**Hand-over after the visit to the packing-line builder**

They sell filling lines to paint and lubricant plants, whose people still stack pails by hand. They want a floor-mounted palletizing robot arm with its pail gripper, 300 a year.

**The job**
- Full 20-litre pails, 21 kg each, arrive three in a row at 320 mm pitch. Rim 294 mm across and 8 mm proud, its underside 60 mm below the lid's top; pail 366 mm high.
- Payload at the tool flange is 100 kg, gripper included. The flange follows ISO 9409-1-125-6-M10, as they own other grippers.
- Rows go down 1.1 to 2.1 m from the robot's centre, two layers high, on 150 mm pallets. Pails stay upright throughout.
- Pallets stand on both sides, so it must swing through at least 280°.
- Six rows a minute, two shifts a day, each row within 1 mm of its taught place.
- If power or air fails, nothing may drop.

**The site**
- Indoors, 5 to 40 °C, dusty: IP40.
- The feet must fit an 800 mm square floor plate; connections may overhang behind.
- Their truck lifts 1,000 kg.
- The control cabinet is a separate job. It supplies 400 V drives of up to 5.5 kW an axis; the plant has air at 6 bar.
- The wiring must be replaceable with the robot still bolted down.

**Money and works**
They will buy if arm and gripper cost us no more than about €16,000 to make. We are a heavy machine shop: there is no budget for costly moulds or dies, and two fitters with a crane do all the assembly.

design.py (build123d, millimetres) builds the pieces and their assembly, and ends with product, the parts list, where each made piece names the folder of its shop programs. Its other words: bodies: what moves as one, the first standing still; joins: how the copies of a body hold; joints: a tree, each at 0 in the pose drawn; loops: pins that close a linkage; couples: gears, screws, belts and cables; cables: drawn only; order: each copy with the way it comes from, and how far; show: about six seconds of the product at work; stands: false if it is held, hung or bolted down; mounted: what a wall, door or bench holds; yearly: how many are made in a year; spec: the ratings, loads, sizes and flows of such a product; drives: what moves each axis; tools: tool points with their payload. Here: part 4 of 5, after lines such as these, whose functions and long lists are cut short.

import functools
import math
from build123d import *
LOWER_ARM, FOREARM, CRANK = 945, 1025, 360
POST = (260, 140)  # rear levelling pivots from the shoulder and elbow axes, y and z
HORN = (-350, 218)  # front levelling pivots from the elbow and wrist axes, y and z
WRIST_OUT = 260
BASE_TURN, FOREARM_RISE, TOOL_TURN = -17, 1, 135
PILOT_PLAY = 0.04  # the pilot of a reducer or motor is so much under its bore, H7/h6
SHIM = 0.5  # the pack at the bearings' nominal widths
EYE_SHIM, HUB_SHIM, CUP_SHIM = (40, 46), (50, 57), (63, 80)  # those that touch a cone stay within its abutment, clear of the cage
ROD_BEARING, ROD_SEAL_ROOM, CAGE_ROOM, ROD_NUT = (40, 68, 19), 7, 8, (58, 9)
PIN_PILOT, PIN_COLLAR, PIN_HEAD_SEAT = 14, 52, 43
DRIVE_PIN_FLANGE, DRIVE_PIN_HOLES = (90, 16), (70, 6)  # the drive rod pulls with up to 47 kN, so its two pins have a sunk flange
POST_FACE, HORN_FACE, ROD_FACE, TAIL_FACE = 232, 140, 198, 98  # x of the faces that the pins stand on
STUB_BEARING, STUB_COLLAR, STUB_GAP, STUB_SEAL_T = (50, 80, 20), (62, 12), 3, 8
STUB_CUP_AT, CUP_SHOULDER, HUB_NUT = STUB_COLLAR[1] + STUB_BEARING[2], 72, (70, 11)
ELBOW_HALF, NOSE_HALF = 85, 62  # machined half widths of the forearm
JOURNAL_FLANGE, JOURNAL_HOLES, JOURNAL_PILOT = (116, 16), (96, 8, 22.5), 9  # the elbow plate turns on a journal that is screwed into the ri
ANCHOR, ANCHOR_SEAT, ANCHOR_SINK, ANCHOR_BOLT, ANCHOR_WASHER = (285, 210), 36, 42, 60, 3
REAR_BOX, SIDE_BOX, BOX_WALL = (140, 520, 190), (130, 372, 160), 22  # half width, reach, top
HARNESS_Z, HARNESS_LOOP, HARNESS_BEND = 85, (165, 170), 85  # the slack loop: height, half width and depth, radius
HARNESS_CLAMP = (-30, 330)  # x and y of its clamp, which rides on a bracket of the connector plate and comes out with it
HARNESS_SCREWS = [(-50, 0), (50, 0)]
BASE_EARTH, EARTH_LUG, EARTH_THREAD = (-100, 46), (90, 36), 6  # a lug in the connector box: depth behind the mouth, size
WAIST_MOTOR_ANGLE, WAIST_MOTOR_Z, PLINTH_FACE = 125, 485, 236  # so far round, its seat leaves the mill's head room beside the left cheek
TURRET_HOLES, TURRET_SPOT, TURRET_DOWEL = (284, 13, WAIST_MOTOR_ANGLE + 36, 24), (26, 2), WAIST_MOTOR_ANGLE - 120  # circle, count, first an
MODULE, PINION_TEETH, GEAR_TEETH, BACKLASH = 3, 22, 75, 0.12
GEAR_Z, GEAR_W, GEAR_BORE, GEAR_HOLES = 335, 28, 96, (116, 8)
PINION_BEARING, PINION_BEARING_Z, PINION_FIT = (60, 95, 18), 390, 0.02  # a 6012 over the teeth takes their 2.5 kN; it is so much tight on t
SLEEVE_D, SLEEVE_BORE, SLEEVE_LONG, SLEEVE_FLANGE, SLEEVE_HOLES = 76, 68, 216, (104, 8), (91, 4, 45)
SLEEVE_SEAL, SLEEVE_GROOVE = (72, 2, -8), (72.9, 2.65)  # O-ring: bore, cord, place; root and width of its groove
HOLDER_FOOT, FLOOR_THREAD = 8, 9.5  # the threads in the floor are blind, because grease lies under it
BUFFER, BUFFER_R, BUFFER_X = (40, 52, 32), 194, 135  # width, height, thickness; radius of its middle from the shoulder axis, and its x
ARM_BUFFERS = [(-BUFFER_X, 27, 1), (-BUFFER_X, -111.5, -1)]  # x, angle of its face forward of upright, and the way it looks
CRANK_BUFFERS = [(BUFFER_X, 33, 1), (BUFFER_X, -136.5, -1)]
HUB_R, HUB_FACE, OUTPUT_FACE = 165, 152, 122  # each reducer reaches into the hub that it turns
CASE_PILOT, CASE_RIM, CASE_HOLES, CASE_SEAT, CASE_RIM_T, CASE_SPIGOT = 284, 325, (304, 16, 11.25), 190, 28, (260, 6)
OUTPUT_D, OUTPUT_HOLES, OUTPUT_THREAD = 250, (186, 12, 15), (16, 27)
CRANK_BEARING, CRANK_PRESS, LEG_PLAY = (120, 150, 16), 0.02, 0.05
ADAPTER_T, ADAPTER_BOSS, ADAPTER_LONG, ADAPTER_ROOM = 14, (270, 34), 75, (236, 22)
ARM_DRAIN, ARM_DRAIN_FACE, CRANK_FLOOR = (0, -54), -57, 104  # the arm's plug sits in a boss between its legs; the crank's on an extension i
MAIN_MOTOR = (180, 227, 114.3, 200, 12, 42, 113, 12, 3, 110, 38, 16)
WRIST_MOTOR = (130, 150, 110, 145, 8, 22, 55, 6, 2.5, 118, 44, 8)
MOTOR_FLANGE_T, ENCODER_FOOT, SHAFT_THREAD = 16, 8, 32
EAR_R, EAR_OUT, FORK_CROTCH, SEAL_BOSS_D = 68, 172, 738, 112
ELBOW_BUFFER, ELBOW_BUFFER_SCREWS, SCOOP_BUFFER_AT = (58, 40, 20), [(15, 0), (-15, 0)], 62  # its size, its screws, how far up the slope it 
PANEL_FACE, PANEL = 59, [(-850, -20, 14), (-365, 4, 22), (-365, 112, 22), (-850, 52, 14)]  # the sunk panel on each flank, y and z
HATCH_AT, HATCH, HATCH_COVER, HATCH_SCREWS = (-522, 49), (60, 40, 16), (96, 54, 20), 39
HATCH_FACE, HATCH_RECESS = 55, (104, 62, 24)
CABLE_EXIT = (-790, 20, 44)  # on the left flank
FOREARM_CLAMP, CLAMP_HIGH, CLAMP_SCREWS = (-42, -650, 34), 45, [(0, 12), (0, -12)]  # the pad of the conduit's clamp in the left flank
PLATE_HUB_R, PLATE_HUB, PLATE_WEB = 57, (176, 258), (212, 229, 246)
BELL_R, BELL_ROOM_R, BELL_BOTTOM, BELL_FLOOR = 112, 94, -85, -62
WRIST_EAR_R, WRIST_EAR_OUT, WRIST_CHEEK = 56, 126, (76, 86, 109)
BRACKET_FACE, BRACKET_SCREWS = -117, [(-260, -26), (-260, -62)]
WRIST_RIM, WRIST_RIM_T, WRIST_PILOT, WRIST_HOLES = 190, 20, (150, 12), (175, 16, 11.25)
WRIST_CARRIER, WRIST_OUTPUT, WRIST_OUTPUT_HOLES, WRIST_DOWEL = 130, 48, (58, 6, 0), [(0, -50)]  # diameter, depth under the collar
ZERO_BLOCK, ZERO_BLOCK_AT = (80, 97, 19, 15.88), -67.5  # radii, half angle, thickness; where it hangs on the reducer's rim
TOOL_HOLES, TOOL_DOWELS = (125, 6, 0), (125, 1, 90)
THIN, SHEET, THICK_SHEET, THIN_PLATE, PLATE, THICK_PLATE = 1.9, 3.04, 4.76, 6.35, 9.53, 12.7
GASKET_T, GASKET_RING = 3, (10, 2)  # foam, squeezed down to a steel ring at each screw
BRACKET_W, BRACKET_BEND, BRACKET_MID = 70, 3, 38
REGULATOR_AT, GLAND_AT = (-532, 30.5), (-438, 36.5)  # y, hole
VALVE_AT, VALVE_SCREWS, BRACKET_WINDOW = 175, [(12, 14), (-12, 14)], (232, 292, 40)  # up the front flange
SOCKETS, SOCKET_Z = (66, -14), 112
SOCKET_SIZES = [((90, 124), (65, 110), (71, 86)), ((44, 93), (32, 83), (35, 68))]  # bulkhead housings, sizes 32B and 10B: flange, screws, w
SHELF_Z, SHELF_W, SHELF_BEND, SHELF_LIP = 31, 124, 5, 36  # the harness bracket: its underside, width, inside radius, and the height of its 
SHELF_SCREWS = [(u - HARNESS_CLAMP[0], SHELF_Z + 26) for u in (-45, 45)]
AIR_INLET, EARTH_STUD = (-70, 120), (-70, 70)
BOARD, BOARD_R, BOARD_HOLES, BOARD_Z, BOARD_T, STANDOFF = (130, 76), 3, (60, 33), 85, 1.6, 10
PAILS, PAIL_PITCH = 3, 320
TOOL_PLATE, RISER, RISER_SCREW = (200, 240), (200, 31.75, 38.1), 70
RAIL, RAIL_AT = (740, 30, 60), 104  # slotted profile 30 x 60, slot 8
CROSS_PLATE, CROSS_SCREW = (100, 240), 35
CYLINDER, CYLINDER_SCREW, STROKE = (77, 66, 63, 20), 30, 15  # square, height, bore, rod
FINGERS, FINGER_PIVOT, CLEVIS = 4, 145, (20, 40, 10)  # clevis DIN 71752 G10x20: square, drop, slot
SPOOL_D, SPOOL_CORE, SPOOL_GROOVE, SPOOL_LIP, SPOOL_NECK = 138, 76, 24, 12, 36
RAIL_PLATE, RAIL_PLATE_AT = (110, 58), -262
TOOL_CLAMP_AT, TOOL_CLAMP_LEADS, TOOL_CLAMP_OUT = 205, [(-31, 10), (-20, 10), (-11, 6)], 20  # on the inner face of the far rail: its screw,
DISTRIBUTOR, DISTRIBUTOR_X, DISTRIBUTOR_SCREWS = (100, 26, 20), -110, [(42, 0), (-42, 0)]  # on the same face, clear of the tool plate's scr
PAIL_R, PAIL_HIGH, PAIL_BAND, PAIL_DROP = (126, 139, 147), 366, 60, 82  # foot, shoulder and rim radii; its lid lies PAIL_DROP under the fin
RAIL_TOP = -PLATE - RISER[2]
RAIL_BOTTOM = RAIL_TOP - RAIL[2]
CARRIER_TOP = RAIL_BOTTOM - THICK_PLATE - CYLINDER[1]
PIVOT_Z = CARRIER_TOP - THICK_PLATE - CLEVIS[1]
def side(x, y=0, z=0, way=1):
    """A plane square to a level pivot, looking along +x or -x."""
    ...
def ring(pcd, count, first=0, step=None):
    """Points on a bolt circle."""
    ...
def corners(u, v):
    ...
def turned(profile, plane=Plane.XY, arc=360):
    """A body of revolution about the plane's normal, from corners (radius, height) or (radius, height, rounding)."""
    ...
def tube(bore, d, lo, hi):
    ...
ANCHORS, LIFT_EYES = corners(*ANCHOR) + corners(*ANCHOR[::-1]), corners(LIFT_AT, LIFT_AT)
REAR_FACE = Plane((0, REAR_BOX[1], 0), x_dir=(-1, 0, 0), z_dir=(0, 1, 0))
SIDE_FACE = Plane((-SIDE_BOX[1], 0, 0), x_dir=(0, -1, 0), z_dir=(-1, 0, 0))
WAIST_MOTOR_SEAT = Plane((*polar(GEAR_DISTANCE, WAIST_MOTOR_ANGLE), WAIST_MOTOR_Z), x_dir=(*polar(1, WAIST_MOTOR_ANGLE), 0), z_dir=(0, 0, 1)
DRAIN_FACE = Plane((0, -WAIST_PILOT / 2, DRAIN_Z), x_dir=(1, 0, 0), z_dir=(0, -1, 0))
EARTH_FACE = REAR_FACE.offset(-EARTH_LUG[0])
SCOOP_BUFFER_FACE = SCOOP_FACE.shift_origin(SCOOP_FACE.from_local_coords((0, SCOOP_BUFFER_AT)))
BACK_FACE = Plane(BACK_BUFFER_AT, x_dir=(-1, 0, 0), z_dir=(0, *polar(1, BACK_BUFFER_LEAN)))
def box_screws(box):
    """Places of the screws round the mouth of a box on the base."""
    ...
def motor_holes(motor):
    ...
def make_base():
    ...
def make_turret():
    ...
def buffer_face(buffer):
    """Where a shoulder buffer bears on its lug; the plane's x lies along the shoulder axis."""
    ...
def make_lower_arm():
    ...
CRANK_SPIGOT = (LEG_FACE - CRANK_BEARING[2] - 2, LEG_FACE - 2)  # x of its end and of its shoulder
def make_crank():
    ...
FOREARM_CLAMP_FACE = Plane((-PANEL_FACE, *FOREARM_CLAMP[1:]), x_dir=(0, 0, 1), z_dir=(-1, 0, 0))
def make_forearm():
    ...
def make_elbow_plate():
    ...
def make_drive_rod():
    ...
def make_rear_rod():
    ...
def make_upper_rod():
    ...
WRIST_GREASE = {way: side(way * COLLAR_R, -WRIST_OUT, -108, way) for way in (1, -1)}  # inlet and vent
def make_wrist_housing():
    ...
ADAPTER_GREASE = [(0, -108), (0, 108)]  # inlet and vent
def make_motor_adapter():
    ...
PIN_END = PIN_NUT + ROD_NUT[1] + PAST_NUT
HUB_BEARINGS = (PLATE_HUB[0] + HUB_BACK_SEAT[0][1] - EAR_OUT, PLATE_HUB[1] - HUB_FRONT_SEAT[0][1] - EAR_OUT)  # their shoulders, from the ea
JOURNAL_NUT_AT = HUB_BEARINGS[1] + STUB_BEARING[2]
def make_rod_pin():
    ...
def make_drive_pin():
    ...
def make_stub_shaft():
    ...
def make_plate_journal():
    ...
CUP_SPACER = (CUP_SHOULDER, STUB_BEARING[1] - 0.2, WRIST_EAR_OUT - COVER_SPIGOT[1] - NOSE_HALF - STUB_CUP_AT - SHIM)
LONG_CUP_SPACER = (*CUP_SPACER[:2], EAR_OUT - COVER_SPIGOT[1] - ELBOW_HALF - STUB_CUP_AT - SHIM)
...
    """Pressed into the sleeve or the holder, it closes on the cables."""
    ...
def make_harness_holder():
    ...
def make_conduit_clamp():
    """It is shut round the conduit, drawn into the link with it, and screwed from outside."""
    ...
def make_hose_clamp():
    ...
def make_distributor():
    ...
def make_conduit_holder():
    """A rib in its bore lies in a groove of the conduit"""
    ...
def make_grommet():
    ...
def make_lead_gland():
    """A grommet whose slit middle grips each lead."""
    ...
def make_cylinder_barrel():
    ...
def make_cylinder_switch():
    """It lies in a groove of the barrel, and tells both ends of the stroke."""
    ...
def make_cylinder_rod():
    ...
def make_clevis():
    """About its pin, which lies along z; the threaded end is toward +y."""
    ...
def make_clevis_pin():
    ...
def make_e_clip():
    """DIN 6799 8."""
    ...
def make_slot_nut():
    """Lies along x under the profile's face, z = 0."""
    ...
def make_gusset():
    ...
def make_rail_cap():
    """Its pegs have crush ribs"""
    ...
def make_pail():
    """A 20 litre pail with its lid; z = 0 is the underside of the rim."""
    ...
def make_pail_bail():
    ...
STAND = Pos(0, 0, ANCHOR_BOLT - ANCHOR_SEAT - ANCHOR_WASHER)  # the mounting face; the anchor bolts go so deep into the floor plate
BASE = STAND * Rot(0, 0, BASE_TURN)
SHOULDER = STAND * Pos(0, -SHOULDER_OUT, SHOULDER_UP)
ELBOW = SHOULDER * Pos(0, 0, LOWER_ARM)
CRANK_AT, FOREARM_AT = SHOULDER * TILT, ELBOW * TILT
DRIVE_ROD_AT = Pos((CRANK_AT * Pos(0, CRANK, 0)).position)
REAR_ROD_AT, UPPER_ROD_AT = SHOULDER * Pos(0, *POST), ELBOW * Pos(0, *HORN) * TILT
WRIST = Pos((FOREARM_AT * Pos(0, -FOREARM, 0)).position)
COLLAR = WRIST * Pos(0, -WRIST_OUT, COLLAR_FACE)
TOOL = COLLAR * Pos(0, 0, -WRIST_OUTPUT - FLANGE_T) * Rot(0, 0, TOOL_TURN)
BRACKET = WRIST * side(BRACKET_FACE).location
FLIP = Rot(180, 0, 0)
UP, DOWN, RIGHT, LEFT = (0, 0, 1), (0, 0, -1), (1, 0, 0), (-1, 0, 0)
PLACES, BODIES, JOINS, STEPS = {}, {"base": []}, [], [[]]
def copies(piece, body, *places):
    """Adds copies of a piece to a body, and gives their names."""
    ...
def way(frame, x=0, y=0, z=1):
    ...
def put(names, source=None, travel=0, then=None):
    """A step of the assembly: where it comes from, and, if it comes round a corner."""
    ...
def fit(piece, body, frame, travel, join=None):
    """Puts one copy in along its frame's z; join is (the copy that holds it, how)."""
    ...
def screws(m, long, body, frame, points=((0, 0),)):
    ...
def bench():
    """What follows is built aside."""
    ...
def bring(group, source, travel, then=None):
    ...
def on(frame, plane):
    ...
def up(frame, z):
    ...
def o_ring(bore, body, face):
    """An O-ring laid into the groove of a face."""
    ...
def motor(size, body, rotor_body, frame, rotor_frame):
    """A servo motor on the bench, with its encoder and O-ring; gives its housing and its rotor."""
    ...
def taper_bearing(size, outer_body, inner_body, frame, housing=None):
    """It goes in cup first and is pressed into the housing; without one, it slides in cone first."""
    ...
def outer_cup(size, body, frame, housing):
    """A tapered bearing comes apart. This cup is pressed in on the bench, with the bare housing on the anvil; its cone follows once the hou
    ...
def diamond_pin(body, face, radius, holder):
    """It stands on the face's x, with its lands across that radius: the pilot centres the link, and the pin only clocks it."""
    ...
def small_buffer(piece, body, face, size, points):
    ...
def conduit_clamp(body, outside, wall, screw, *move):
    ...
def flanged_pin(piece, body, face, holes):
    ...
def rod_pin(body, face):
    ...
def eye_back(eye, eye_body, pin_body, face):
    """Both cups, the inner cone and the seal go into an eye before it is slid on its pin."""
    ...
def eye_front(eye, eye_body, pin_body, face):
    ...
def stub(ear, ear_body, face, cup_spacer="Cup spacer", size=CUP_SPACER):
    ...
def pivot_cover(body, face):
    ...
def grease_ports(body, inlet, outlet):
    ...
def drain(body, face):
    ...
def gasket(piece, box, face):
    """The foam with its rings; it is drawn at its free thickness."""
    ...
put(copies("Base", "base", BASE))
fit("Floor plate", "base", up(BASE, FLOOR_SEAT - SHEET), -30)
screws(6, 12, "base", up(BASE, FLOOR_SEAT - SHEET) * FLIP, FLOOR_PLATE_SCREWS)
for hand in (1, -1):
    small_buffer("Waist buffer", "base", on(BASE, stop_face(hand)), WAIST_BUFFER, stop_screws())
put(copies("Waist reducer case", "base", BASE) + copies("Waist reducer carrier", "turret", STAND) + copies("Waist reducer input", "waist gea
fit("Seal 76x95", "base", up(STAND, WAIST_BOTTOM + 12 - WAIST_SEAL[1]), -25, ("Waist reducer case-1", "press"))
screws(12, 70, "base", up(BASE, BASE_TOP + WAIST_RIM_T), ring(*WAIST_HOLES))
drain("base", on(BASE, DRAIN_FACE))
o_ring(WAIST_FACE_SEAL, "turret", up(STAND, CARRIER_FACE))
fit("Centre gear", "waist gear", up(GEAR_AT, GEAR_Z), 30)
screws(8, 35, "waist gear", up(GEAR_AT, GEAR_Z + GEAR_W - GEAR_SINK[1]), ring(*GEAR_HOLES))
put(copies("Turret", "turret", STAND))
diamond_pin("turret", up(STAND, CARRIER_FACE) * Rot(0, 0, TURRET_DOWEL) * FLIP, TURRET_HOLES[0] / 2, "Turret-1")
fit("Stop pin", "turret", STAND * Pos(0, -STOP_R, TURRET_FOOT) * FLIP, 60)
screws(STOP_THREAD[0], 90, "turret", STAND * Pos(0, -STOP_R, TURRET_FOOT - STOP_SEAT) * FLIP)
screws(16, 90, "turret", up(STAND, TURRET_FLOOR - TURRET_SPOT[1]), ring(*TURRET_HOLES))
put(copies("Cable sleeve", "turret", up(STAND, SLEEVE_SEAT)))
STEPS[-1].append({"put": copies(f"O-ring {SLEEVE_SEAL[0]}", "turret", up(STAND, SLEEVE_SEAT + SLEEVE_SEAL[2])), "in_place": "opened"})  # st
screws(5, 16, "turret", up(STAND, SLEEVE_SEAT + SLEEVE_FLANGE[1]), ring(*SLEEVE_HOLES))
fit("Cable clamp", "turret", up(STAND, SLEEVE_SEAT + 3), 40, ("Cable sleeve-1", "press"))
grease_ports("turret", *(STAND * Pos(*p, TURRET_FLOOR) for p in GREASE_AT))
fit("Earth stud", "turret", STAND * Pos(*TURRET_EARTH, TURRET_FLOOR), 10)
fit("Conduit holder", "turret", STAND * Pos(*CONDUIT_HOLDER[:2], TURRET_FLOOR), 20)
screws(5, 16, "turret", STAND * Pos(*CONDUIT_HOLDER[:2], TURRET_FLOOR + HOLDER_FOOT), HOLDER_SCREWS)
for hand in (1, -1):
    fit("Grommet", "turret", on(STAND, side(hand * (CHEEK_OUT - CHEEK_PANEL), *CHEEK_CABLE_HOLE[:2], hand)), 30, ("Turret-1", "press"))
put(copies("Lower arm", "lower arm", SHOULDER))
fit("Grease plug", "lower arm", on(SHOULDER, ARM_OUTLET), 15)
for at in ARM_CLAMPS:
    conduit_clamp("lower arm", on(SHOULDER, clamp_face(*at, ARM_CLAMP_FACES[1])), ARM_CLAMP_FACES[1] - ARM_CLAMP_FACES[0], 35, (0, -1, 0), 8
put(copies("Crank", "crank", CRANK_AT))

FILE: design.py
drain("crank", on(CRANK_AT, side(CRANK_FLOOR, way=-1)))
support = on(SHOULDER, side(CRANK_SPIGOT[0]))
put(copies("Crank bearing outer ring", "lower arm", support) + copies("Crank bearing inner ring", "crank", support), LEFT, 40)
JOINS.append(["Crank bearing inner ring-1", "Crank-1", "press"])
bring("crank", RIGHT, 80)
for body, frame, buffers in (("lower arm", SHOULDER, ARM_BUFFERS), ("crank", CRANK_AT, CRANK_BUFFERS)):
    for buffer in buffers:
        fit("Shoulder buffer", body, on(frame, buffer_face(buffer)), 20)
        screws(8, 20, body, up(on(frame, buffer_face(buffer)), BUFFER[2] - BUFFER_SINK[1]))
for face in (SCOOP_BUFFER_FACE, BACK_FACE):
    small_buffer("Elbow buffer", "lower arm", on(SHOULDER, face), ELBOW_BUFFER, ELBOW_BUFFER_SCREWS)
bring("lower arm", UP, 420)
SHOULDER_MOTORS, shoulder_motors = {}, {}
for body, frame, hand, bolt in (("lower arm", SHOULDER, -1, 130), ("crank", CRANK_AT, 1, 120)):
    fixed, turning = on(SHOULDER, side(0, way=hand)), on(frame, side(0, way=hand))
    seat_at = SHOULDER_MOTORS[body] = up(fixed, MOTOR_FACE) * Rot(0, 0, 90 - 90 * hand)
    bench()
    _, carrier = put(copies("Shoulder reducer case", "turret", fixed) + copies("Shoulder reducer carrier", body, turning))
    diamond_pin(body, up(turning, OUTPUT_FACE) * FLIP, OUTPUT_HOLES[0] / 2, carrier)
    o_ring(OUTPUT_SEAL, body, up(turning, OUTPUT_FACE) * FLIP)
    o_ring(ADAPTER_SEAL, "turret", up(fixed, CASE_SEAT + CASE_RIM_T))
    bring(f"{body} reducer", way(fixed), 130)
    screws(16, bolt, body, up(turning, SHOULDER_BOLT_SEAT), ring(*OUTPUT_HOLES))
    adapter = up(seat_at, -ADAPTER_LONG)
    fit("Motor adapter", "turret", adapter, 90)
    screws(12, 70, "turret", up(adapter, ADAPTER_T), ring(*CASE_HOLES))
    grease_ports("turret", *(adapter * Pos(*p, ADAPTER_BOSS[1]) for p in ADAPTER_GREASE))
    bench()
    shoulder_motors[body] = motor("Main", "turret", f"{body} rotor", seat_at, seat_at)
    fit("Shoulder reducer input", f"{body} rotor", seat_at, -115)
    screws(MAIN_MOTOR[11], 50, f"{body} rotor", up(seat_at, SHOULDER_INPUT[2]) * FLIP)
    bring(f"{body} motor", way(fixed), 170)
    screws(12, 35, "turret", up(seat_at, MOTOR_FLANGE_T), motor_holes(MAIN_MOTOR))

# Elbow
bench()
put(copies("Forearm", "forearm", FOREARM_AT))
conduit_clamp("forearm", on(FOREARM_AT, FOREARM_CLAMP_FACE), PANEL_FACE + FOREARM_CLAMP[0], 30, way(FOREARM_AT, 0, 1, 0), -FOREARM_CLAMP[1], (0, 0, -180))
bring("forearm", UP, 200)
for hand, *cup_spacer in ((-1, "Long cup spacer", LONG_CUP_SPACER), (1, "Cup spacer", CUP_SPACER)):
    stub("Lower arm-1", "lower arm", on(FOREARM_AT, side(hand * ELBOW_HALF, way=hand)), *cup_spacer)
pivot_cover("lower arm", on(ELBOW, side(-EAR_OUT, way=-1)))
right_ear = on(ELBOW, side(EAR_OUT))
flanged_pin("Plate journal", "lower arm", right_ear, JOURNAL_HOLES)
fit("Lead gland", "forearm", on(FOREARM_AT, side(-PANEL_FACE, *CABLE_EXIT[:2], -1)), 30, ("Forearm-1", "press"))
for hand in (1, -1):
    hatch = on(FOREARM_AT, side(hand * HATCH_FACE, *HATCH_AT, hand))
    fit("Hatch cover", "forearm", hatch, 20)
    screws(5, 10, "forearm", up(hatch, THIN), [(HATCH_SCREWS, 0), (-HATCH_SCREWS, 0)])

# Drive rod
crank_pin, tail_pin = (on(frame, side(TAIL_FACE, CRANK, way=-1)) for frame in (CRANK_AT, FOREARM_AT))
for body, face in (("crank", crank_pin), ("forearm", tail_pin)):
    flanged_pin("Drive pin", body, face, DRIVE_PIN_HOLES)
bench()
put(copies("Drive rod", "drive rod", DRIVE_ROD_AT))
for body, face in (("crank", crank_pin), ("forearm", tail_pin)):
    eye_back("Drive rod-1", "drive rod", body, face)
bring("drive rod", LEFT, PIN_END + 3, (0, 400, 0))
for body, face in (("crank", crank_pin), ("forearm", tail_pin)):
    eye_front("Drive rod-1", "drive rod", body, face)

# Waist motor; it would stand in the way of the drive rod
WAIST_MOTOR = on(STAND, WAIST_MOTOR_SEAT) * Rot(0, 0, -90)
PINION_AT = on(STAND, WAIST_MOTOR_SEAT) * Rot(0, 0, 180 / PINION_TEETH)
bench()
waist_motor = motor("Main", "turret", "waist rotor", WAIST_MOTOR, PINION_AT)
bench()
put(copies("Waist pinion", "waist rotor", up(PINION_AT, PINION_Z - WAIST_MOTOR_Z)))
support = up(PINION_AT, PINION_BEARING_Z - WAIST_MOTOR_Z)
put(copies("Pinion bearing outer ring", "turret", support) + copies("Pinion bearing inner ring", "waist rotor", support), UP, 90)
JOINS.append(["Pinion bearing inner ring-1", "Waist pinion-1", "press"])
bring("waist pinion", DOWN, 110)
screws(MAIN_MOTOR[11], 50, "waist rotor", up(PINION_AT, PINION_Z + PINION_SINK[1] - WAIST_MOTOR_Z) * FLIP)
bring("waist motor", UP, 160, (-300, 400, 0))
screws(12, 35, "turret", up(WAIST_MOTOR, MOTOR_FLANGE_T), motor_holes(MAIN_MOTOR))

# Wrist
WRIST_MOTOR_AT = WRIST * Pos(0, -WRIST_OUT, BELL_FLOOR) * Rot(0, 0, 180)
wrist_output = COLLAR * Rot(0, 0, TOOL_TURN)
bench()
put(copies("Wrist housing", "wrist", WRIST))
bench()
put(copies("Wrist reducer case", "wrist", COLLAR) + copies("Wrist reducer carrier", "flange", wrist_output))
o_ring(WRIST_SEAL, "wrist", COLLAR)
diamond_pin("flange", up(wrist_output, -WRIST_OUTPUT) * Rot(0, 0, -90) * FLIP, math.hypot(*WRIST_DOWEL[0]), "Wrist reducer carrier-1")
bring("wrist reducer", DOWN, 90)
rim, rim_screws = up(COLLAR, -WRIST_RIM_T) * Rot(0, 0, ZERO_BLOCK_AT) * FLIP, ring(*WRIST_HOLES[:2], -WRIST_HOLES[2])
screws(8, 35, "wrist", rim, rim_screws[2:])
fit("Zero block", "wrist", rim, 40)
screws(8, 50, "wrist", up(rim, ZERO_BLOCK[3]), rim_screws[:2])
bench()
wrist_motor = motor("Wrist", "wrist", "wrist rotor", WRIST_MOTOR_AT, WRIST_MOTOR_AT)
fit("Wrist reducer input", "wrist rotor", WRIST_MOTOR_AT, -60)
screws(8, 50, "wrist rotor", up(WRIST_MOTOR_AT, WRIST_INPUT[2]) * FLIP)
bring("wrist motor", UP, 420)
screws(8, 30, "wrist", up(WRIST_MOTOR_AT, MOTOR_FLANGE_T), motor_holes(WRIST_MOTOR))
grease_ports("wrist", *(on(WRIST, port) for port in WRIST_GREASE.values()))
o_ring(FLANGE_SEAL, "flange", up(wrist_output, -WRIST_OUTPUT) * FLIP)
fit("Tool flange", "flange", TOOL, -20)
fit("Grease plug", "flange", on(TOOL, FLANGE_OUTLET), 15)
screws(10, 35, "flange", up(TOOL, FLANGE_SINK[1]) * FLIP, ring(*WRIST_OUTPUT_HOLES))
bring("wrist", (0, -1, 0), 200)
for hand in (1, -1):
    stub("Wrist housing-1", "wrist", on(FOREARM_AT, side(hand * NOSE_HALF, -FOREARM, way=hand)))
    pivot_cover("wrist", on(WRIST, side(hand * WRIST_EAR_OUT, way=hand)))

# Levelling linkage
horn_pin, rod_end = on(WRIST, side(HORN_FACE, *HORN)), on(UPPER_ROD_AT, side(ROD_FACE))
post_pin, plate_pin = (on(frame, side(POST_FACE, *POST)) for frame in (SHOULDER, ELBOW))
rod_pin("wrist", horn_pin)
bench()
put(copies("Upper rod", "upper rod", UPPER_ROD_AT))
eye_back("Upper rod-1", "upper rod", "wrist", horn_pin)
rod_pin("upper rod", rod_end)
bring("upper rod", RIGHT, 140)
eye_front("Upper rod-1", "upper rod", "wrist", horn_pin)
bench()
put(copies("Elbow plate", "elbow plate", ELBOW))
eye_back("Elbow plate-1", "elbow plate", "upper rod", rod_end)
outer_cup(32010, "elbow plate", up(right_ear, HUB_BEARINGS[1]), "Elbow plate-1")
taper_bearing(32010, "elbow plate", "lower arm", up(right_ear, HUB_BEARINGS[0]) * FLIP, "Elbow plate-1")
fit("Seal 62x80", "elbow plate", on(ELBOW, side(PLATE_HUB[0])), -20, ("Elbow plate-1", "press"))
rod_pin("elbow plate", plate_pin)
bring("elbow plate", RIGHT, 100)
fit("Hub spacer", "lower arm", up(right_ear, HUB_BEARINGS[0]), 70)
fit("Hub shim", "lower arm", up(right_ear, HUB_BEARINGS[1] - SHIM), 70)
fit("Bearing 32010 cone", "lower arm", up(right_ear, HUB_BEARINGS[1]), 100)
fit("Lock nut KM10", "lower arm", up(right_ear, JOURNAL_NUT_AT), 70)
pivot_cover("elbow plate", on(ELBOW, side(PLATE_HUB[1])))
eye_front("Elbow plate-1", "elbow plate", "upper rod", rod_end)
rod_pin("turret", post_pin)
bench()
put(copies("Rear rod", "rear rod", REAR_ROD_AT))
for body, face in (("turret", post_pin), ("elbow plate", plate_pin)):
    eye_back("Rear rod-1", "rear rod", body, face)
bring("rear rod", RIGHT, 100)
for body, face in (("turret", post_pin), ("elbow plate", plate_pin)):
    eye_front("Rear rod-1", "rear rod", body, face)

# Anchors
anchors = []
for pair, outward in zip(zip(ANCHORS, ANCHORS[4:]), corners(400, 400)):
    put(copies("Anchor washer", "base", *(BASE * Pos(*p, ANCHOR_SEAT) for p in pair)), UP, 30, way(BASE, *outward, 0))
    anchors += put(copies("Anchor bolt", "base", *(BASE * Pos(*p, ANCHOR_SEAT + ANCHOR_WASHER) for p in pair)), UP, 70, way(BASE, *outward, 0))

# Connector plate, board and hose bracket. The harness is fed down the sleeve and out of the connector box, is clamped and wired there, and goes back in with the plate
REAR_LID, SIDE_LID = up(on(BASE, REAR_FACE), GASKET_RING[1]), up(on(BASE, SIDE_FACE), GASKET_RING[1])
BOARD_AT = SIDE_LID * Pos(0, BOARD_Z, THIN - STANDOFF) * Rot(0, 180, 0)
fit("Earth stud", "base", on(BASE, EARTH_FACE) * Pos(*BASE_EARTH), 120)
gasket("Connector gasket", REAR_BOX, on(BASE, REAR_FACE))
bench()
put(copies("Connector plate", "base", REAR_LID))
outside, holder = up(REAR_LID, THIN_PLATE), BASE * Pos(*HARNESS_CLAMP, SHELF_Z + THICK_SHEET)
put(copies("Harness bracket", "base", holder * Pos(0, SHELF_REACH, -THICK_SHEET)), way(REAR_LID, z=-1), 20)
screws(6, 10, "base", up(REAR_LID, -THICK_SHEET) * FLIP, [(u, -z) for u, z in SHELF_SCREWS])
fit("Harness holder", "base", holder, 20)
screws(5, 12, "base", up(holder, HOLDER_FOOT), HARNESS_SCREWS)
fit("Cable clamp", "base", on(BASE, Plane((*HARNESS_CLAMP, HARNESS_Z), x_dir=DOWN, z_dir=(0, -1, 0)).offset(12)) * Rot(0, 0, -BASE_TURN), 40, ("Harness holder-1", "press"))
for piece, u in zip(("Power socket", "Signal socket"), SOCKETS):
    fit(piece, "base", outside * Pos(u, SOCKET_Z), 30)
screws(4, 10, "base", up(outside, 4), SOCKET_SCREWS)
fit("Air inlet", "base", outside * Pos(*AIR_INLET), 35)
fit("Air inlet nut", "base", REAR_LID * Pos(*AIR_INLET) * FLIP, 25)
fit("Earth stud", "base", REAR_LID * Pos(*EARTH_STUD) * FLIP, 10)
bring("connector plate", way(REAR_LID), SHELF_LONG + 20)
screws(6, 16, "base", outside, box_screws(REAR_BOX))
gasket("Battery gasket", SIDE_BOX, on(BASE, SIDE_FACE))
bench()
put(copies("Battery cover", "base", SIDE_LID))
for p in BOARD_POSTS:
    fit("Standoff", "base", SIDE_LID * Pos(*p, THIN) * FLIP, -15, ("Battery cover-1", "press"))
fit("Encoder board", "base", BOARD_AT, 10)
screws(3, 6, "base", up(BOARD_AT, BOARD_T), corners(*BOARD_HOLES))
bring("battery cover", way(SIDE_LID), 50)
screws(6, 12, "base", up(SIDE_LID, THIN), box_screws(SIDE_BOX))
shelf = on(BRACKET, BRACKET_TOP)
REGULATOR, GLAND = shelf * Pos(REGULATOR_AT[0], BRACKET_MID, -SHEET), shelf * Pos(GLAND_AT[0], BRACKET_MID)
VALVE = on(BRACKET, BRACKET_FRONT) * Pos(BRACKET_MID, -VALVE_AT)
bench()
put(copies("Hose bracket", "wrist", BRACKET))
fit("Regulator", "wrist", REGULATOR, -55)
fit("Regulator nut", "wrist", up(REGULATOR, SHEET), 50)
fit("Conduit gland", "wrist", GLAND, 25)
fit("Gland nut", "wrist", up(GLAND, -SHEET) * FLIP, 14)
put(copies("Valve", "wrist", VALVE) + copies("Valve coil", "wrist", VALVE), way(VALVE), 10)
screws(4, 35, "wrist", up(VALVE, 26), VALVE_SCREWS)
put(copies("Valve nut", "wrist", *(VALVE * Pos(*p, -SHEET) * FLIP for p in VALVE_SCREWS)), way(VALVE, z=-1), 10)
bring("hose bracket", LEFT, 60)
screws(8, 16, "wrist", up(BRACKET, -SHEET) * FLIP, [(y, -z) for y, z in BRACKET_SCREWS])

# Gripper
ROW = [(k - (PAILS - 1) / 2) * PAIL_PITCH for k in range(PAILS)]
RAIL_PLATE_FACE = on(TOOL, Plane((RAIL_PLATE_AT, RAIL[1] / 2 - RAIL_AT, (RAIL_TOP + RAIL_BOTTOM) / 2), x_dir=(1, 0, 0), z_dir=(0, 1, 0)))
TOOL_CLAMP, DISTRIBUTOR_AT = (on(TOOL, Plane((u, RAIL_AT - RAIL[1] / 2, RAIL_TOP - share * RAIL[2]), x_dir=RIGHT, z_dir=(0, -1, 0))) for u, share in ((TOOL_CLAMP_AT, 0.25), (DISTRIBUTOR_X, 0.75)))
gusset_at = RISER[0] / 2 + GUSSET[2]
bench()
for v in (RAIL_AT, -RAIL_AT):
    bench()
    rail = put(copies("Rail", "flange", TOOL * Pos(0, v, (RAIL_TOP + RAIL_BOTTOM) / 2)))[0]
    top = TOOL * Pos(0, v, RAIL_TOP)
    nuts = [top * Pos(u, 0) for u in (gusset_at, RISER_SCREW, -RISER_SCREW, -gusset_at)] + [TOOL * Pos(u + du, v, RAIL_BOTTOM) * FLIP for u in ROW for du in (CROSS_SCREW, -CROSS_SCREW)]
    nuts += [RAIL_PLATE_FACE * Pos(*p) for p in RAIL_PLATE_SCREWS] if v < 0 else [TOOL_CLAMP, *(DISTRIBUTOR_AT * Pos(*p) for p in DISTRIBUTOR_SCREWS)]
    put(copies("Slot nut", "flange", *nuts), way(TOOL, -1, 0, 0), RAIL[0] + 20)
    fit("Riser", "flange", top, 20)
    for turn in (0, 180):
        fit("Rail cap", "flange", on(TOOL * Pos(0, v, (RAIL_TOP + RAIL_BOTTOM) / 2) * Rot(0, 0, turn), side(RAIL[0] / 2)), 20, (rail, "press"))
        corner = top * Rot(0, 0, turn) * Pos(RISER[0] / 2, 0)
        fit("Gusset", "flange", corner, 50)
        screws(6, 12, "flange", on(corner, side(GUSSET[1], 0, GUSSET[2])))
        screws(6, 12, "flange", corner * Pos(GUSSET[2], 0, GUSSET[1]))
    if v < 0:
        fit("Rail plate", "flange", RAIL_PLATE_FACE, 10)
        screws(6, 12, "flange", up(RAIL_PLATE_FACE, THICK_SHEET), RAIL_PLATE_SCREWS)
    else:
        fit("Hose clamp", "flange", TOOL_CLAMP, 10)
        screws(6, 40, "flange", up(TOOL_CLAMP, 33))
        fit("Distributor", "flange", DISTRIBUTOR_AT, 10)
        screws(6, 20, "flange", up(DISTRIBUTOR_AT, DISTRIBUTOR[2] - 7), DISTRIBUTOR_SCREWS)
    bring(f"rail {len(PLACES['Rail'])}", DOWN, 30)
    if v > 0:
        fit("Tool plate", "flange", up(TOOL, -PLATE), 20)
    screws(6, 55, "flange", TOOL, [(RISER_SCREW, v), (-RISER_SCREW, v)])
fit("Dowel", "flange", TOOL * Pos(*ring(*TOOL_DOWELS)[0], -PLATE), 25, ("Tool plate-1", "press"))
fit("Centring ring", "flange", up(TOOL, -PLATE), 25, ("Tool plate-1", "press"))
bring("gripper frame", DOWN, 40)
screws(10, 25, "flange", up(TOOL, -PLATE) * FLIP, ring(*TOOL_HOLES))
FINGER_AT = {}

for n, u in enumerate(ROW, 1):
    head, spool = TOOL * Pos(u, 0), f"spool {n}"
    bench()
    put(copies("Finger carrier", "flange", up(head, CARRIER_TOP - THICK_PLATE)))
    pivots = [on(head * Rot(0, 0, 45 + k * 360 / FINGERS) * Pos(FINGER_PIVOT, 0, PIVOT_Z), Plane.XZ) for k in range(FINGERS)]
    put(copies("Clevis", "flange", *pivots), DOWN, 20)
    screws(10, 25, "flange", up(head, CARRIER_TOP), ring(2 * FINGER_PIVOT, FINGERS, 45))
    put([copies(f"Cylinder {part}", spool if part == "rod" else "flange", up(head, CARRIER_TOP))[0] for part in ("barrel", "rod", "switch")], UP, 30)
    fit("Cross plate", "flange", up(head, RAIL_BOTTOM - THICK_PLATE), 20)
    screws(6, 90, "flange", up(head, RAIL_BOTTOM), corners(CYLINDER_SCREW, CYLINDER_SCREW))
    fit("Spool", spool, up(head, PIVOT_Z), -70)
    screws(10, 55, spool, up(head, PIVOT_Z + SPOOL_SINK[1] - SPOOL_GROOVE / 2 - SPOOL_LIP) * FLIP)
    bring(f"gripper head {n}", DOWN, 40)
    screws(6, 20, "flange", up(head, RAIL_BOTTOM - THICK_PLATE) * FLIP, corners(CROSS_SCREW, RAIL_AT))
    FINGER_AT.update({f"finger {n}.{k}": (spool, pivot) for k, pivot in enumerate(pivots, 1)})
for u in ROW:
    pail = TOOL * Pos(u, 0, PIVOT_Z - PAIL_DROP - PAIL_BAND) * Rot(0, 0, 195)
    put(copies("Pail", "flange", pail) + copies("Pail bail", "flange", pail), DOWN, 120)
for finger, (_, pivot) in FINGER_AT.items():
    put(copies("Finger", finger, up(pivot, -PLATE / 2)), way(pivot, 1, 0, 0), 130)
    fit("Clevis pin", "flange", pivot, -35)
    put(copies("E-clip", "flange", up(pivot, CLEVIS[0] / 2 + 0.12)), way(pivot, 0, -1, 0), 20)


def placed(piece, shape):
    return [place * shape for place in PLACES[piece]]


if __name__ == "__main__":
    assembly = Compound(children=[
        *placed("Base", make_base()),  # Base
        *placed("Waist buffer", make_waist_buffer()),  # Waist buffer
        *placed("Anchor washer", tube(21, 37, 0, ANCHOR_WASHER)),  # Anchor washer
        *placed("Anchor bolt", make_anchor_bolt()),  # Anchor bolt
        *placed("Waist reducer case", make_waist_case()),  # Waist reducer case
        *placed("Waist reducer carrier", make_waist_carrier()),  # Waist reducer carrier
        *placed("Waist reducer input", make_waist_input()),  # Waist reducer input
        *placed("Seal 76x95", make_lip_seal(SLEEVE_D - PILOT_PLAY, *WAIST_SEAL)),  # Seal 76x95
        *placed("Screw M12x70", make_screw(12, 70)),  # Screw M12x70
        *placed("Drain tube", make_drain_tube()),  # Drain tube
        *placed("O-ring 248", make_o_ring(248)),  # O-ring 248
        *placed("Centre gear", make_centre_gear()),  # Centre gear
        *placed("Screw M8x35", make_screw(8, 35)),  # Screw M8x35
        *placed("Turret", make_turret()),  # Turret
        *placed("Stop pin", make_stop_pin()),  # Stop pin
        *placed("Screw M8x90", make_screw(8, 90)),  # Screw M8x90
        *placed("Screw M16x50", make_screw(16, 50)),  # Screw M16x50
        *placed("Screw M16x90", make_screw(16, 90)),  # Screw M16x90
        *placed("Cable sleeve", make_cable_sleeve()),  # Cable sleeve
        *placed("O-ring 72", make_o_ring(*SLEEVE_SEAL[:2])),  # O-ring 72
        *placed("Screw M5x16", make_screw(5, 16)),  # Screw M5x16
        *placed("Cable clamp", make_cable_clamp()),  # Cable clamp
        *placed("Grease nipple", make_grease_nipple()),  # Grease nipple
        *placed("Grease plug", make_grease_plug()),  # Grease plug
        *placed("Earth stud", make_earth_stud()),  # Earth stud
        *placed("Conduit holder", make_conduit_holder()),  # Conduit holder
        *placed("Grommet", make_grommet()),  # Grommet
        *placed("Main motor housing", make_motor_housing(MAIN_MOTOR)),  # Main motor housing
        *placed("Main motor winding", make_motor_winding(MAIN_MOTOR)),  # Main motor winding
        *placed("Main motor brake", make_motor_brake(MAIN_MOTOR)),  # Main motor brake
        *placed("Main motor rotor", make_motor_rotor(MAIN_MOTOR)),  # Main motor rotor
        *placed("Main motor encoder", make_motor_encoder(MAIN_MOTOR)),  # Main motor encoder
        *placed("Screw M4x16", make_screw(4, 16)),  # Screw M4x16
        *placed("O-ring 120", make_o_ring(120)),  # O-ring 120
        *placed("Waist pinion", make_waist_pinion()),  # Waist pinion
        *placed("Pinion bearing outer ring", make_ball_ring(PINION_BEARING, True)),  # Pinion bearing outer ring
        *placed("Pinion bearing inner ring", make_ball_ring(PINION_BEARING, False)),  # Pinion bearing inner ring
        *placed("Screw M12x35", make_screw(12, 35)),  # Screw M12x35
        *placed("Lower arm", make_lower_arm()),  # Lower arm
        *placed("Conduit clamp", make_conduit_clamp()),  # Conduit clamp
        *placed("Screw M5x35", make_screw(5, 35)),  # Screw M5x35
        *placed("Crank bearing outer ring", make_ball_ring(CRANK_BEARING, True)),  # Crank bearing outer ring
        *placed("Crank bearing inner ring", make_ball_ring(CRANK_BEARING, False)),  # Crank bearing inner ring
        *placed("Crank", make_crank()),  # Crank
        *placed("Shoulder buffer", make_shoulder_buffer()),  # Shoulder buffer
        *placed("Screw M8x20", make_screw(8, 20)),  # Screw M8x20
        *placed("Elbow buffer", make_elbow_buffer()),  # Elbow buffer
        *placed("Screw M6x20", make_screw(6, 20)),  # Screw M6x20
        *placed("Shoulder reducer case", make_shoulder_case()),  # Shoulder reducer case
        *placed("Shoulder reducer carrier", make_shoulder_carrier()),  # Shoulder reducer carrier
        *placed("O-ring 226", make_o_ring(226)),  # O-ring 226
        *placed("O-ring 270", make_o_ring(270)),  # O-ring 270
        *placed("Screw M16x120", make_screw(16, 120)),  # Screw M16x120
        *placed("Screw M16x130", make_screw(16, 130)),  # Screw M16x130
        *placed("Motor adapter", make_motor_adapter()),  # Motor adapter
        *placed("Shoulder reducer input", make_input_gear(MAIN_MOTOR, *SHOULDER_INPUT)),  # Shoulder reducer input
        *placed("Forearm", make_forearm()),  # Forearm
        *placed("Screw M5x30", make_screw(5, 30)),  # Screw M5x30
        *placed("Lead gland", make_lead_gland()),  # Lead gland
        *placed("Stub shaft", make_stub_shaft()),  # Stub shaft
        *placed("Cup spacer", make_cup_spacer()),  # Cup spacer
        *placed("Long cup spacer", make_long_cup_spacer()),  # Long cup spacer
        *placed("Cup shim", make_shim(*CUP_SHIM)),  # Cup shim
        *placed("Bearing 32010 cup", make_cup(STUB_BEARING)),  # Bearing 32010 cup
        *placed("Bearing 32010 cone", make_cone(STUB_BEARING)),  # Bearing 32010 cone
        *placed("Lock nut KM10", make_lock_nut(STUB_BEARING[0], *HUB_NUT)),  # Lock nut KM10
        *placed("Pivot cover", make_pivot_cover()),  # Pivot cover
        *placed("Screw M5x12", make_screw(5, 12)),  # Screw M5x12
        *placed("Plate journal", make_plate_journal()),  # Plate journal
        *placed("Screw M8x25", make_screw(8, 25)),  # Screw M8x25
        *placed("Hatch cover", make_hatch_cover()),  # Hatch cover
        *placed("Screw M5x10", make_screw(5, 10)),  # Screw M5x10
        *placed("Drive pin", make_drive_pin()),  # Drive pin
        *placed("Drive rod", make_drive_rod()),  # Drive rod
        *placed("Bearing 32008 cup", make_cup(ROD_BEARING)),  # Bearing 32008 cup
        *placed("Bearing 32008 cone", make_cone(ROD_BEARING)),  # Bearing 32008 cone
        *placed("Seal 52x68", make_lip_seal(PIN_COLLAR, ROD_BEARING[1], ROD_SEAL_ROOM)),  # Seal 52x68
        *placed("Eye spacer", make_eye_spacer()),  # Eye spacer
        *placed("Eye shim", make_shim(*EYE_SHIM)),  # Eye shim
        *placed("Lock nut KM8", make_lock_nut(ROD_BEARING[0], *ROD_NUT)),  # Lock nut KM8
        *placed("Eye cap", make_eye_cap()),  # Eye cap
        *placed("Wrist housing", make_wrist_housing()),  # Wrist housing
        *placed("Wrist reducer case", make_wrist_case()),  # Wrist reducer case
        *placed("Wrist reducer carrier", make_wrist_carrier()),  # Wrist reducer carrier
        *placed("O-ring 154", make_o_ring(154)),  # O-ring 154
        *placed("Wrist motor housing", make_motor_housing(WRIST_MOTOR)),  # Wrist motor housing
        *placed("Wrist motor winding", make_motor_winding(WRIST_MOTOR)),  # Wrist motor winding
        *placed("Wrist motor brake", make_motor_brake(WRIST_MOTOR)),  # Wrist motor brake
        *placed("Wrist motor rotor", make_motor_rotor(WRIST_MOTOR)),  # Wrist motor rotor
        *placed("Wrist motor encoder", make_motor_encoder(WRIST_MOTOR)),  # Wrist motor encoder
        *placed("O-ring 116", make_o_ring(116)),  # O-ring 116
        *placed("Wrist reducer input", make_input_gear(WRIST_MOTOR, *WRIST_INPUT)),  # Wrist reducer input
        *placed("Screw M8x50", make_screw(8, 50)),  # Screw M8x50
        *placed("Screw M8x30", make_screw(8, 30)),  # Screw M8x30
        *placed("Tool flange", make_tool_flange()),  # Tool flange
        *placed("O-ring 32", make_o_ring(FLANGE_SEAL)),  # O-ring 32
        *placed("Screw M10x35", make_screw(10, 35)),  # Screw M10x35
        *placed("Zero block", make_zero_block()),  # Zero block
        *placed("Rod pin", make_rod_pin()),  # Rod pin
        *placed("Screw M12x80", make_screw(12, 80)),  # Screw M12x80
        *placed("Upper rod", make_upper_rod()),  # Upper rod
        *placed("Elbow plate", make_elbow_plate()),  # Elbow plate
        *placed("Seal 62x80", make_lip_seal(STUB_COLLAR[0], STUB_BEARING[1], STUB_SEAL_T)),  # Seal 62x80
        *placed("Hub spacer", make_hub_spacer()),  # Hub spacer
        *placed("Hub shim", make_shim(*HUB_SHIM)),  # Hub shim
        *placed("Rear rod", make_rear_rod()),  # Rear rod
        *placed("Floor plate", make_floor_plate()),  # Floor plate
        *placed("Harness holder", make_harness_holder()),  # Harness holder
        *placed("Harness bracket", make_harness_bracket()),  # Harness bracket
        *placed("Connector gasket", make_connector_gasket()),  # Connector gasket
        *placed("Gasket ring", tube(6.4, GASKET_RING[0], 0, GASKET_RING[1])),  # Gasket ring
        *placed("Connector plate", make_connector_plate()),  # Connector plate
        *placed("Power socket", make_socket(SOCKET_SIZES[0])),  # Power socket
        *placed("Signal socket", make_socket(SOCKET_SIZES[1])),  # Signal socket
        *placed("Screw M4x10", make_screw(4, 10)),  # Screw M4x10
        *placed("Air inlet", bulkhead(20, THIN_PLATE, 24, 22, 14, 10)),  # Air inlet
        *placed("Air inlet nut", panel_nut(20, 24, 6)),  # Air inlet nut
        *placed("Screw M6x16", make_screw(6, 16)),  # Screw M6x16
        *placed("Screw M6x10", make_screw(6, 10)),  # Screw M6x10
        *placed("Battery gasket", make_battery_gasket()),  # Battery gasket
        *placed("Battery cover", make_battery_cover()),  # Battery cover
        *placed("Standoff", tube(3, STANDOFF_D, 0, STANDOFF)),  # Standoff
        *placed("Encoder board", make_encoder_board()),  # Encoder board
        *placed("Screw M3x6", make_screw(3, 6)),  # Screw M3x6
        *placed("Screw M6x12", make_screw(6, 12)),  # Screw M6x12
        *placed("Hose bracket", make_hose_bracket()),  # Hose bracket
        *placed("Regulator", make_regulator()),  # Regulator
        *placed("Regulator nut", panel_nut(30, 38, 6)),  # Regulator nut
        *placed("Conduit gland", bulkhead(36, SHEET, 44, 26, 10, 28)),  # Conduit gland
        *placed("Gland nut", panel_nut(36, 42, 6)),  # Gland nut
        *placed("Valve", make_valve()),  # Valve
        *placed("Valve coil", make_valve_coil()),  # Valve coil
        *placed("Screw M4x35", make_screw(4, 35)),  # Screw M4x35
        *placed("Valve nut", make_valve_nut()),  # Valve nut
        *placed("Screw M8x16", make_screw(8, 16)),  # Screw M8x16
        *placed("Rail", make_rail()),  # Rail
        *placed("Slot nut", make_slot_nut()),  # Slot nut
        *placed("Riser", make_riser()),  # Riser
        *placed("Rail cap", make_rail_cap()),  # Rail cap
        *placed("Gusset", make_gusset()),  # Gusset
        *placed("Tool plate", make_tool_plate()),  # Tool plate
        *placed("Screw M6x55", make_screw(6, 55)),  # Screw M6x55
        *placed("Rail plate", make_rail_plate()),  # Rail plate
        *placed("Hose clamp", make_hose_clamp()),  # Hose clamp
        *placed("Screw M6x40", make_screw(6, 40)),  # Screw M6x40
        *placed("Distributor", make_distributor()),  # Distributor
        *placed("Centring ring", make_centring_ring()),  # Centring ring
        *placed("Dowel", turned([(0, 0), (4, 0), (5, 1), (5, 19), (4, 20), (0, 20)])),  # Dowel
        *placed("Diamond pin", make_diamond_pin()),  # Diamond pin
        *placed("Screw M10x25", make_screw(10, 25)),  # Screw M10x25
        *placed("Finger carrier", make_finger_carrier()),  # Finger carrier
        *placed("Clevis", make_clevis()),  # Clevis
        *placed("Cylinder barrel", make_cylinder_barrel()),  # Cylinder barrel
        *placed("Cylinder rod", make_cylinder_rod()),  # Cylinder rod
        *placed("Cylinder switch", make_cylinder_switch()),  # Cylinder switch
        *placed("Cross plate", make_cross_plate()),  # Cross plate
        *placed("Screw M6x90", make_screw(6, 90)),  # Screw M6x90
        *placed("Spool", make_spool()),  # Spool
        *placed("Screw M10x55", make_screw(10, 55)),  # Screw M10x55
        *placed("Pail", make_pail()),  # Pail
        *placed("Pail bail", make_pail_bail()),  # Pail bail
        *placed("Finger", make_finger()),  # Finger
        *placed("Clevis pin", make_clevis_pin()),  # Clevis pin
        *placed("E-clip", make_e_clip()),  # E-clip
    ])


# ---------------------------------------------------------------- the product
WHITE, BLACK, RED = "#e6e6da paint", "black paint", "#7a1a26 anodised aluminium"
ALUMINIUM, CAST_ALUMINIUM, SHAFT_STEEL, GEAR_STEEL = "aluminium 6061-T6", "aluminium A356", "alloy steel 42CrMo4", "case-hardening steel 16MnCr5"
MADE = [
    ("cast iron", WHITE, ["Base", "Motor adapter"]),
    ("ductile iron", WHITE, ["Turret", "Crank", "Elbow plate", "Drive rod", "Rear rod"]),  # EN-GJS-500-7
    (CAST_ALUMINIUM, WHITE, ["Lower arm", "Forearm", "Wrist housing", "Upper rod"]),  # the foundry delivers them solution-treated and aged to T6, before any machining
    (SHAFT_STEEL, "steel", ["Rod pin", "Drive pin", "Stub shaft", "Plate journal"]),
    (GEAR_STEEL, "steel", ["Centre gear", "Waist pinion"]),
    ("steel C45", "blackened steel", ["Tool flange", "Stop pin", "Cable sleeve", "Hub spacer", "Eye spacer", "Cup spacer", "Long cup spacer", "Centring ring"]),
    ("mild steel S235", WHITE, ["Connector plate", "Battery cover", "Floor plate", "Hose bracket", "Zero block"]),
    ("mild steel S235", BLACK, ["Hatch cover"]),
    ("stainless steel 304", "stainless steel", ["Finger"]),
    (ALUMINIUM, WHITE, ["Pivot cover"]),
    (ALUMINIUM, "black anodised aluminium", ["Tool plate"]),
    (ALUMINIUM, RED, ["Finger carrier", "Spool"]),
    (ALUMINIUM, "aluminium", ["Cross plate", "Riser", "Rail plate"]),
    ("aluminium 6063-T6", "aluminium", ["Rail"]),
    ("TPU", "#c4c828 plastic", ["Waist buffer", "Shoulder buffer", "Elbow buffer"]),  # cast polyurethane, 90 Shore A
    ("foam", "black rubber", ["Connector gasket", "Battery gasket"]),  # closed-cell CR
    ("FR4", "green", ["Encoder board"]),
    ("mild steel S235", "zinc steel", ["Harness bracket"]),
]
pieces = {name: {"folder": name.lower().replace(" ", "_"), "material": material, "finish": finish} for material, finish, names in MADE for name in names}


def buy(unit, material, finish, parts, **more):
    """A bought unit; parts gives the grams of each of its pieces."""
    for name, grams in parts.items():
        pieces[name] = {"bought": unit, "material": material, "finish": finish, "grams": grams, **more}


for name in PLACES:
    kind, _, size = name.partition(" ")
    if kind == "Screw":
        pieces[name] = {"bought": f"ISO4762 {size}"}
    elif kind == "O-ring":
        pieces[name] = {"bought": f"ORING {size}x{SLEEVE_SEAL[1] if int(size) == SLEEVE_SEAL[0] else 3}"}
for size, t in (("52x68", ROD_SEAL_ROOM), ("62x80", STUB_SEAL_T), ("76x95", WAIST_SEAL[1])):
    buy(f"rotary shaft lip seal {size}x{t}, NBR", "rubber NBR", "black rubber", {f"Seal {size}": 20})
pieces.update({"Anchor bolt": {"bought": f"ISO4017 M20x{ANCHOR_BOLT}", "finish": "zinc steel"}, "Anchor washer": {"bought": "ISO7089 M20"}, "Dowel": {"bought": "ISO2338 10x20"}, "E-clip": {"bought": "DIN6799 8"}, "Standoff": {"bought": "STANDOFF M3x10"},
               "Valve nut": {"bought": "ISO10511 M4"}})
buy("AC servo motor 180 frame, 265 long, shaft 42 x 113, 400 V 5.5 kW, 35 N m at 1500 rpm, 87 N m peak, 3000 rpm at most, with oil seal on the shaft, thermal protector and 24 V brake of 72 N m", "steel", BLACK,
    {"Main motor housing": 6500, "Main motor winding": 10500, "Main motor brake": 2400, "Main motor rotor": 7500})
buy("AC servo motor 130 frame, 400 V 1.5 kW, 4.8 N m, 14.3 N m peak, 3000 rpm, with oil seal on the shaft, thermal protector and 24 V brake", "steel", BLACK,
    {"Wrist motor housing": 2500, "Wrist motor winding": 3000, "Wrist motor brake": 800, "Wrist motor rotor": 2000})
for size, sizes in (("Main", MAIN_MOTOR), ("Wrist", WRIST_MOTOR)):
    buy(f"multi-turn absolute encoder, 17 bit, 5 V 0.6 W, RS-485, in a cap of {sizes[9]} mm", "aluminium A380", BLACK, {f"{size} motor encoder": 650})
    pieces[f"{size} motor housing"]["threads"] = threads(encoder_holes(sizes), 4, sizes[1], sizes[1] - 12)
    pieces[f"{size} motor rotor"]["threads"] = threads([(0, 0)], sizes[11], -sizes[6], SHAFT_THREAD - sizes[6])
buy("hollow cycloidal reducer, 460 mm, ratio 35.5, 3100 N m, with main bearings and seal", "steel", "steel", {"Waist reducer case": 36000, "Waist reducer carrier": 40000, "Waist reducer input": 3500})
buy("cycloidal reducer, 325 x 114 mm, ratio 121, 3700 N m, 9300 N m peak, with main bearings, seal and input gear", "steel", "steel", {"Shoulder reducer case": 11000, "Shoulder reducer carrier": 32000, "Shoulder reducer input": 1000})
buy("cycloidal reducer, 190 mm, ratio 57, 410 N m, with main bearings, seal and input gear", "steel", "steel", {"Wrist reducer case": 3700, "Wrist reducer carrier": 5300, "Wrist reducer input": 300})
for name in ("Waist reducer case", "Shoulder reducer case", "Wrist reducer case", "Screw M12x70", "Screw M8x35", "Screw M8x50", "Screw M5x16"):  # painted with the arm; the screws of these sizes that lie inside stay black
    pieces[name]["finish"] = WHITE
buy("tapered roller bearing 32008 X, 40 x 68 x 19", "steel", "steel", {"Bearing 32008 cup": 90, "Bearing 32008 cone": 180})
buy("tapered roller bearing 32010 X, 50 x 80 x 20", "steel", "steel", {"Bearing 32010 cup": 120, "Bearing 32010 cone": 250})
buy("ball bearing 61824-2RS/C4, 120 x 150 x 16", "steel", "steel", {"Crank bearing outer ring": 360, "Crank bearing inner ring": 300})
buy("ball bearing 6012, 60 x 95 x 18", "steel", "steel", {"Pinion bearing outer ring": 200, "Pinion bearing inner ring": 220})
buy("self-locking shaft nut with friction ring, size KM 8, M40 x 1.5", "steel", "steel", {"Lock nut KM8": 100}, threads=[thread(40, (0, 0, 0), (0, 0, ROD_NUT[1]), pitch=1.5)])
buy("self-locking shaft nut with friction ring, size KM 10, M50 x 1.5", "steel", "steel", {"Lock nut KM10": 170}, threads=[thread(50, (0, 0, 0), (0, 0, HUB_NUT[1]), pitch=1.5)])
for name, (bore, d) in (("Eye shim", EYE_SHIM), ("Hub shim", HUB_SHIM), ("Cup shim", CUP_SHIM)):
    buy(f"pack of precision shim rings {bore} x {d}, chosen at assembly, {SHIM} nominal", "steel", "steel", {name: round(7.85e-3 * math.pi / 4 * (d * d - bore * bore) * SHIM, 1)})
buy("diamond locating pin, hardened, shank 10 x 10, head 9.9 x 10", "steel", "steel", {"Diamond pin": 10})
buy("sealing end cap 85 x 8, steel cased in NBR", "rubber NBR", "black rubber", {"Eye cap": 45})
buy("grease nipple DIN 71412 A M8 x 1", "steel", "zinc steel", {"Grease nipple": 6}, threads=[thread(8, (0, 0, 0), (0, 0, -7), True, 1)])
buy("taper screw plug DIN 906 M8 x 1", "steel", "zinc steel", {"Grease plug": 3}, threads=[thread(8, (0, 0, 0), (0, 0, -8), True, 1)])
buy("grease extension M8 x 1, male and female, 54 long", "steel", WHITE, {"Drain tube": 28}, threads=[thread(8, (0, 0, 0), (0, 0, -7), True, 1), thread(8, (0, 0, DRAIN_LONG + 6), (0, 0, DRAIN_LONG - 3), pitch=1)])

buy("distance ring 6.4 x 10 x 2", "steel", "zinc steel", {"Gasket ring": 1})
buy("heavy-duty socket size 32B, modular: 10 poles 1000 V 70 A, 6 poles 500 V 16 A, 17 poles 160 V 10 A, and earth", "aluminium A380", "grey paint", {"Power socket": 620})
buy("heavy-duty socket size 10B, 42 poles, 50 V 10 A", "aluminium A380", "grey paint", {"Signal socket": 200})
buy("push-in bulkhead union for 10 mm tube, M20 x 1.5, with nut", "brass", "nickel", {"Air inlet": 70}, threads=[thread(20, (0, 0, 0), (0, 0, -20), True, 1.5)])
buy("lock nut M20 x 1.5", "brass", "nickel", {"Air inlet nut": 9}, threads=[thread(20, (0, 0, 0), (0, 0, 6), pitch=1.5)])
buy("air regulator for panel mounting, 0.5 to 8 bar, with gauge and push-in elbows", "aluminium A380", "aluminium", {"Regulator": 230}, threads=[thread(30, (0, 0, 0), (0, 0, 12), True, 1.5)])
buy("panel nut M30 x 1.5", "PA6", "black plastic", {"Regulator nut": 4}, threads=[thread(30, (0, 0, 0), (0, 0, 6), pitch=1.5)])
buy("fitting for corrugated conduit 36, M36 x 1.5", "PA6", "black plastic", {"Conduit gland": 28}, threads=[thread(36, (0, 0, 0), (0, 0, -13), True, 1.5)])
buy("lock nut M36 x 1.5", "PA6", "black plastic", {"Gland nut": 4}, threads=[thread(36, (0, 0, 0), (0, 0, 6), pitch=1.5)])
buy("5/2 solenoid valve, 24 V 3 W, spring return, with silencers, push-in fittings and a non-return valve in its inlet", "aluminium A380", "aluminium", {"Valve": 190, "Valve coil": 70})
pieces["Valve coil"]["finish"] = "black plastic"
buy("earth stud M6 with ring lug, lock washer and nut", "brass", "nickel", {"Earth stud": 11}, threads=[thread(6, (0, 0, 0), (0, 0, -EARTH_THREAD), True)])
buy("split cable clamp insert 68, for 12 cables", "rubber NBR", "black rubber", {"Cable clamp": 80})
buy("clamp for corrugated conduit 34, on a foot", "PA6", "black plastic", {"Conduit holder": 45})
buy("hinged clamp for corrugated conduit 34, with two M5 inserts", "PA6", "black plastic", {"Conduit clamp": 55}, threads=threads(CLAMP_SCREWS, 5, 0, 14))
buy("pipe clamp 68, on a foot", "PA6", "black plastic", {"Harness holder": 130})
buy("barbed split cable entry 44 with strain relief, for 5 cables", "rubber NBR", "black rubber", {"Lead gland": 25})
buy("clamp block for two hoses of 10 and a cable of 6", "PA6", "black plastic", {"Hose clamp": 22})
buy("passive sensor distributor, 24 V, three M8 ports and one M12 trunk, with its plugs", "PA6", "black plastic", {"Distributor": 90})
buy("barbed push-in cable grommet 44", "rubber NBR", "black rubber", {"Grommet": 10})
buy("compact air cylinder 63 x 15, double acting, with a spring that retracts it, a pilot-operated check valve on its rod side, a two-point position switch of 24 V, and push-in branch fittings", "aluminium 6063-T6", "aluminium",
    {"Cylinder barrel": 790, "Cylinder rod": 260, "Cylinder switch": 5})  # the branches that take no hose are plugged
pieces["Cylinder switch"]["finish"] = "black plastic"
buy("clevis DIN 71752 G10 x 20", "steel", "zinc steel", {"Clevis": 75}, threads=[thread(10, (0, CLEVIS[1], 0), (0, 20, 0))])
buy("clevis pin 10 x 26, grooved", "steel", "zinc steel", {"Clevis pin": 17})
buy("slot nut M6 for slot 8, with spring ball", "steel", "zinc steel", {"Slot nut": 10}, threads=[thread(6, (0, 0, -0.5), (0, 0, -7.3))])
buy("die-cast corner bracket 28 x 28", "aluminium A380", "aluminium", {"Gusset": 22})
buy("end cap for slotted profile 30 x 60, with ribbed pegs", "PA6", "black plastic", {"Rail cap": 8})
buy("pail 20 litres with lid and bail, empty", "HDPE", "#e8b80c plastic", {"Pail": 1150}, prop=True)
buy("pail 20 litres with lid and bail, empty", "steel", "zinc steel", {"Pail bail": 70}, prop=True)
pieces["Waist reducer carrier"]["threads"] = threads(ring(*TURRET_HOLES), 16, CARRIER_FACE, CARRIER_FACE - 32)
pieces["Waist reducer input"]["threads"] = threads(ring(*GEAR_HOLES), 8, GEAR_Z, GEAR_Z - 22)
pieces["Waist reducer case"]["threads"] = [thread(8, *(tuple(DRAIN_FACE.offset(z).origin) for z in (0, -9)), pitch=1)]
pieces["Wrist reducer carrier"]["threads"] = threads(ring(*WRIST_OUTPUT_HOLES), 10, -WRIST_OUTPUT, 22 - WRIST_OUTPUT)
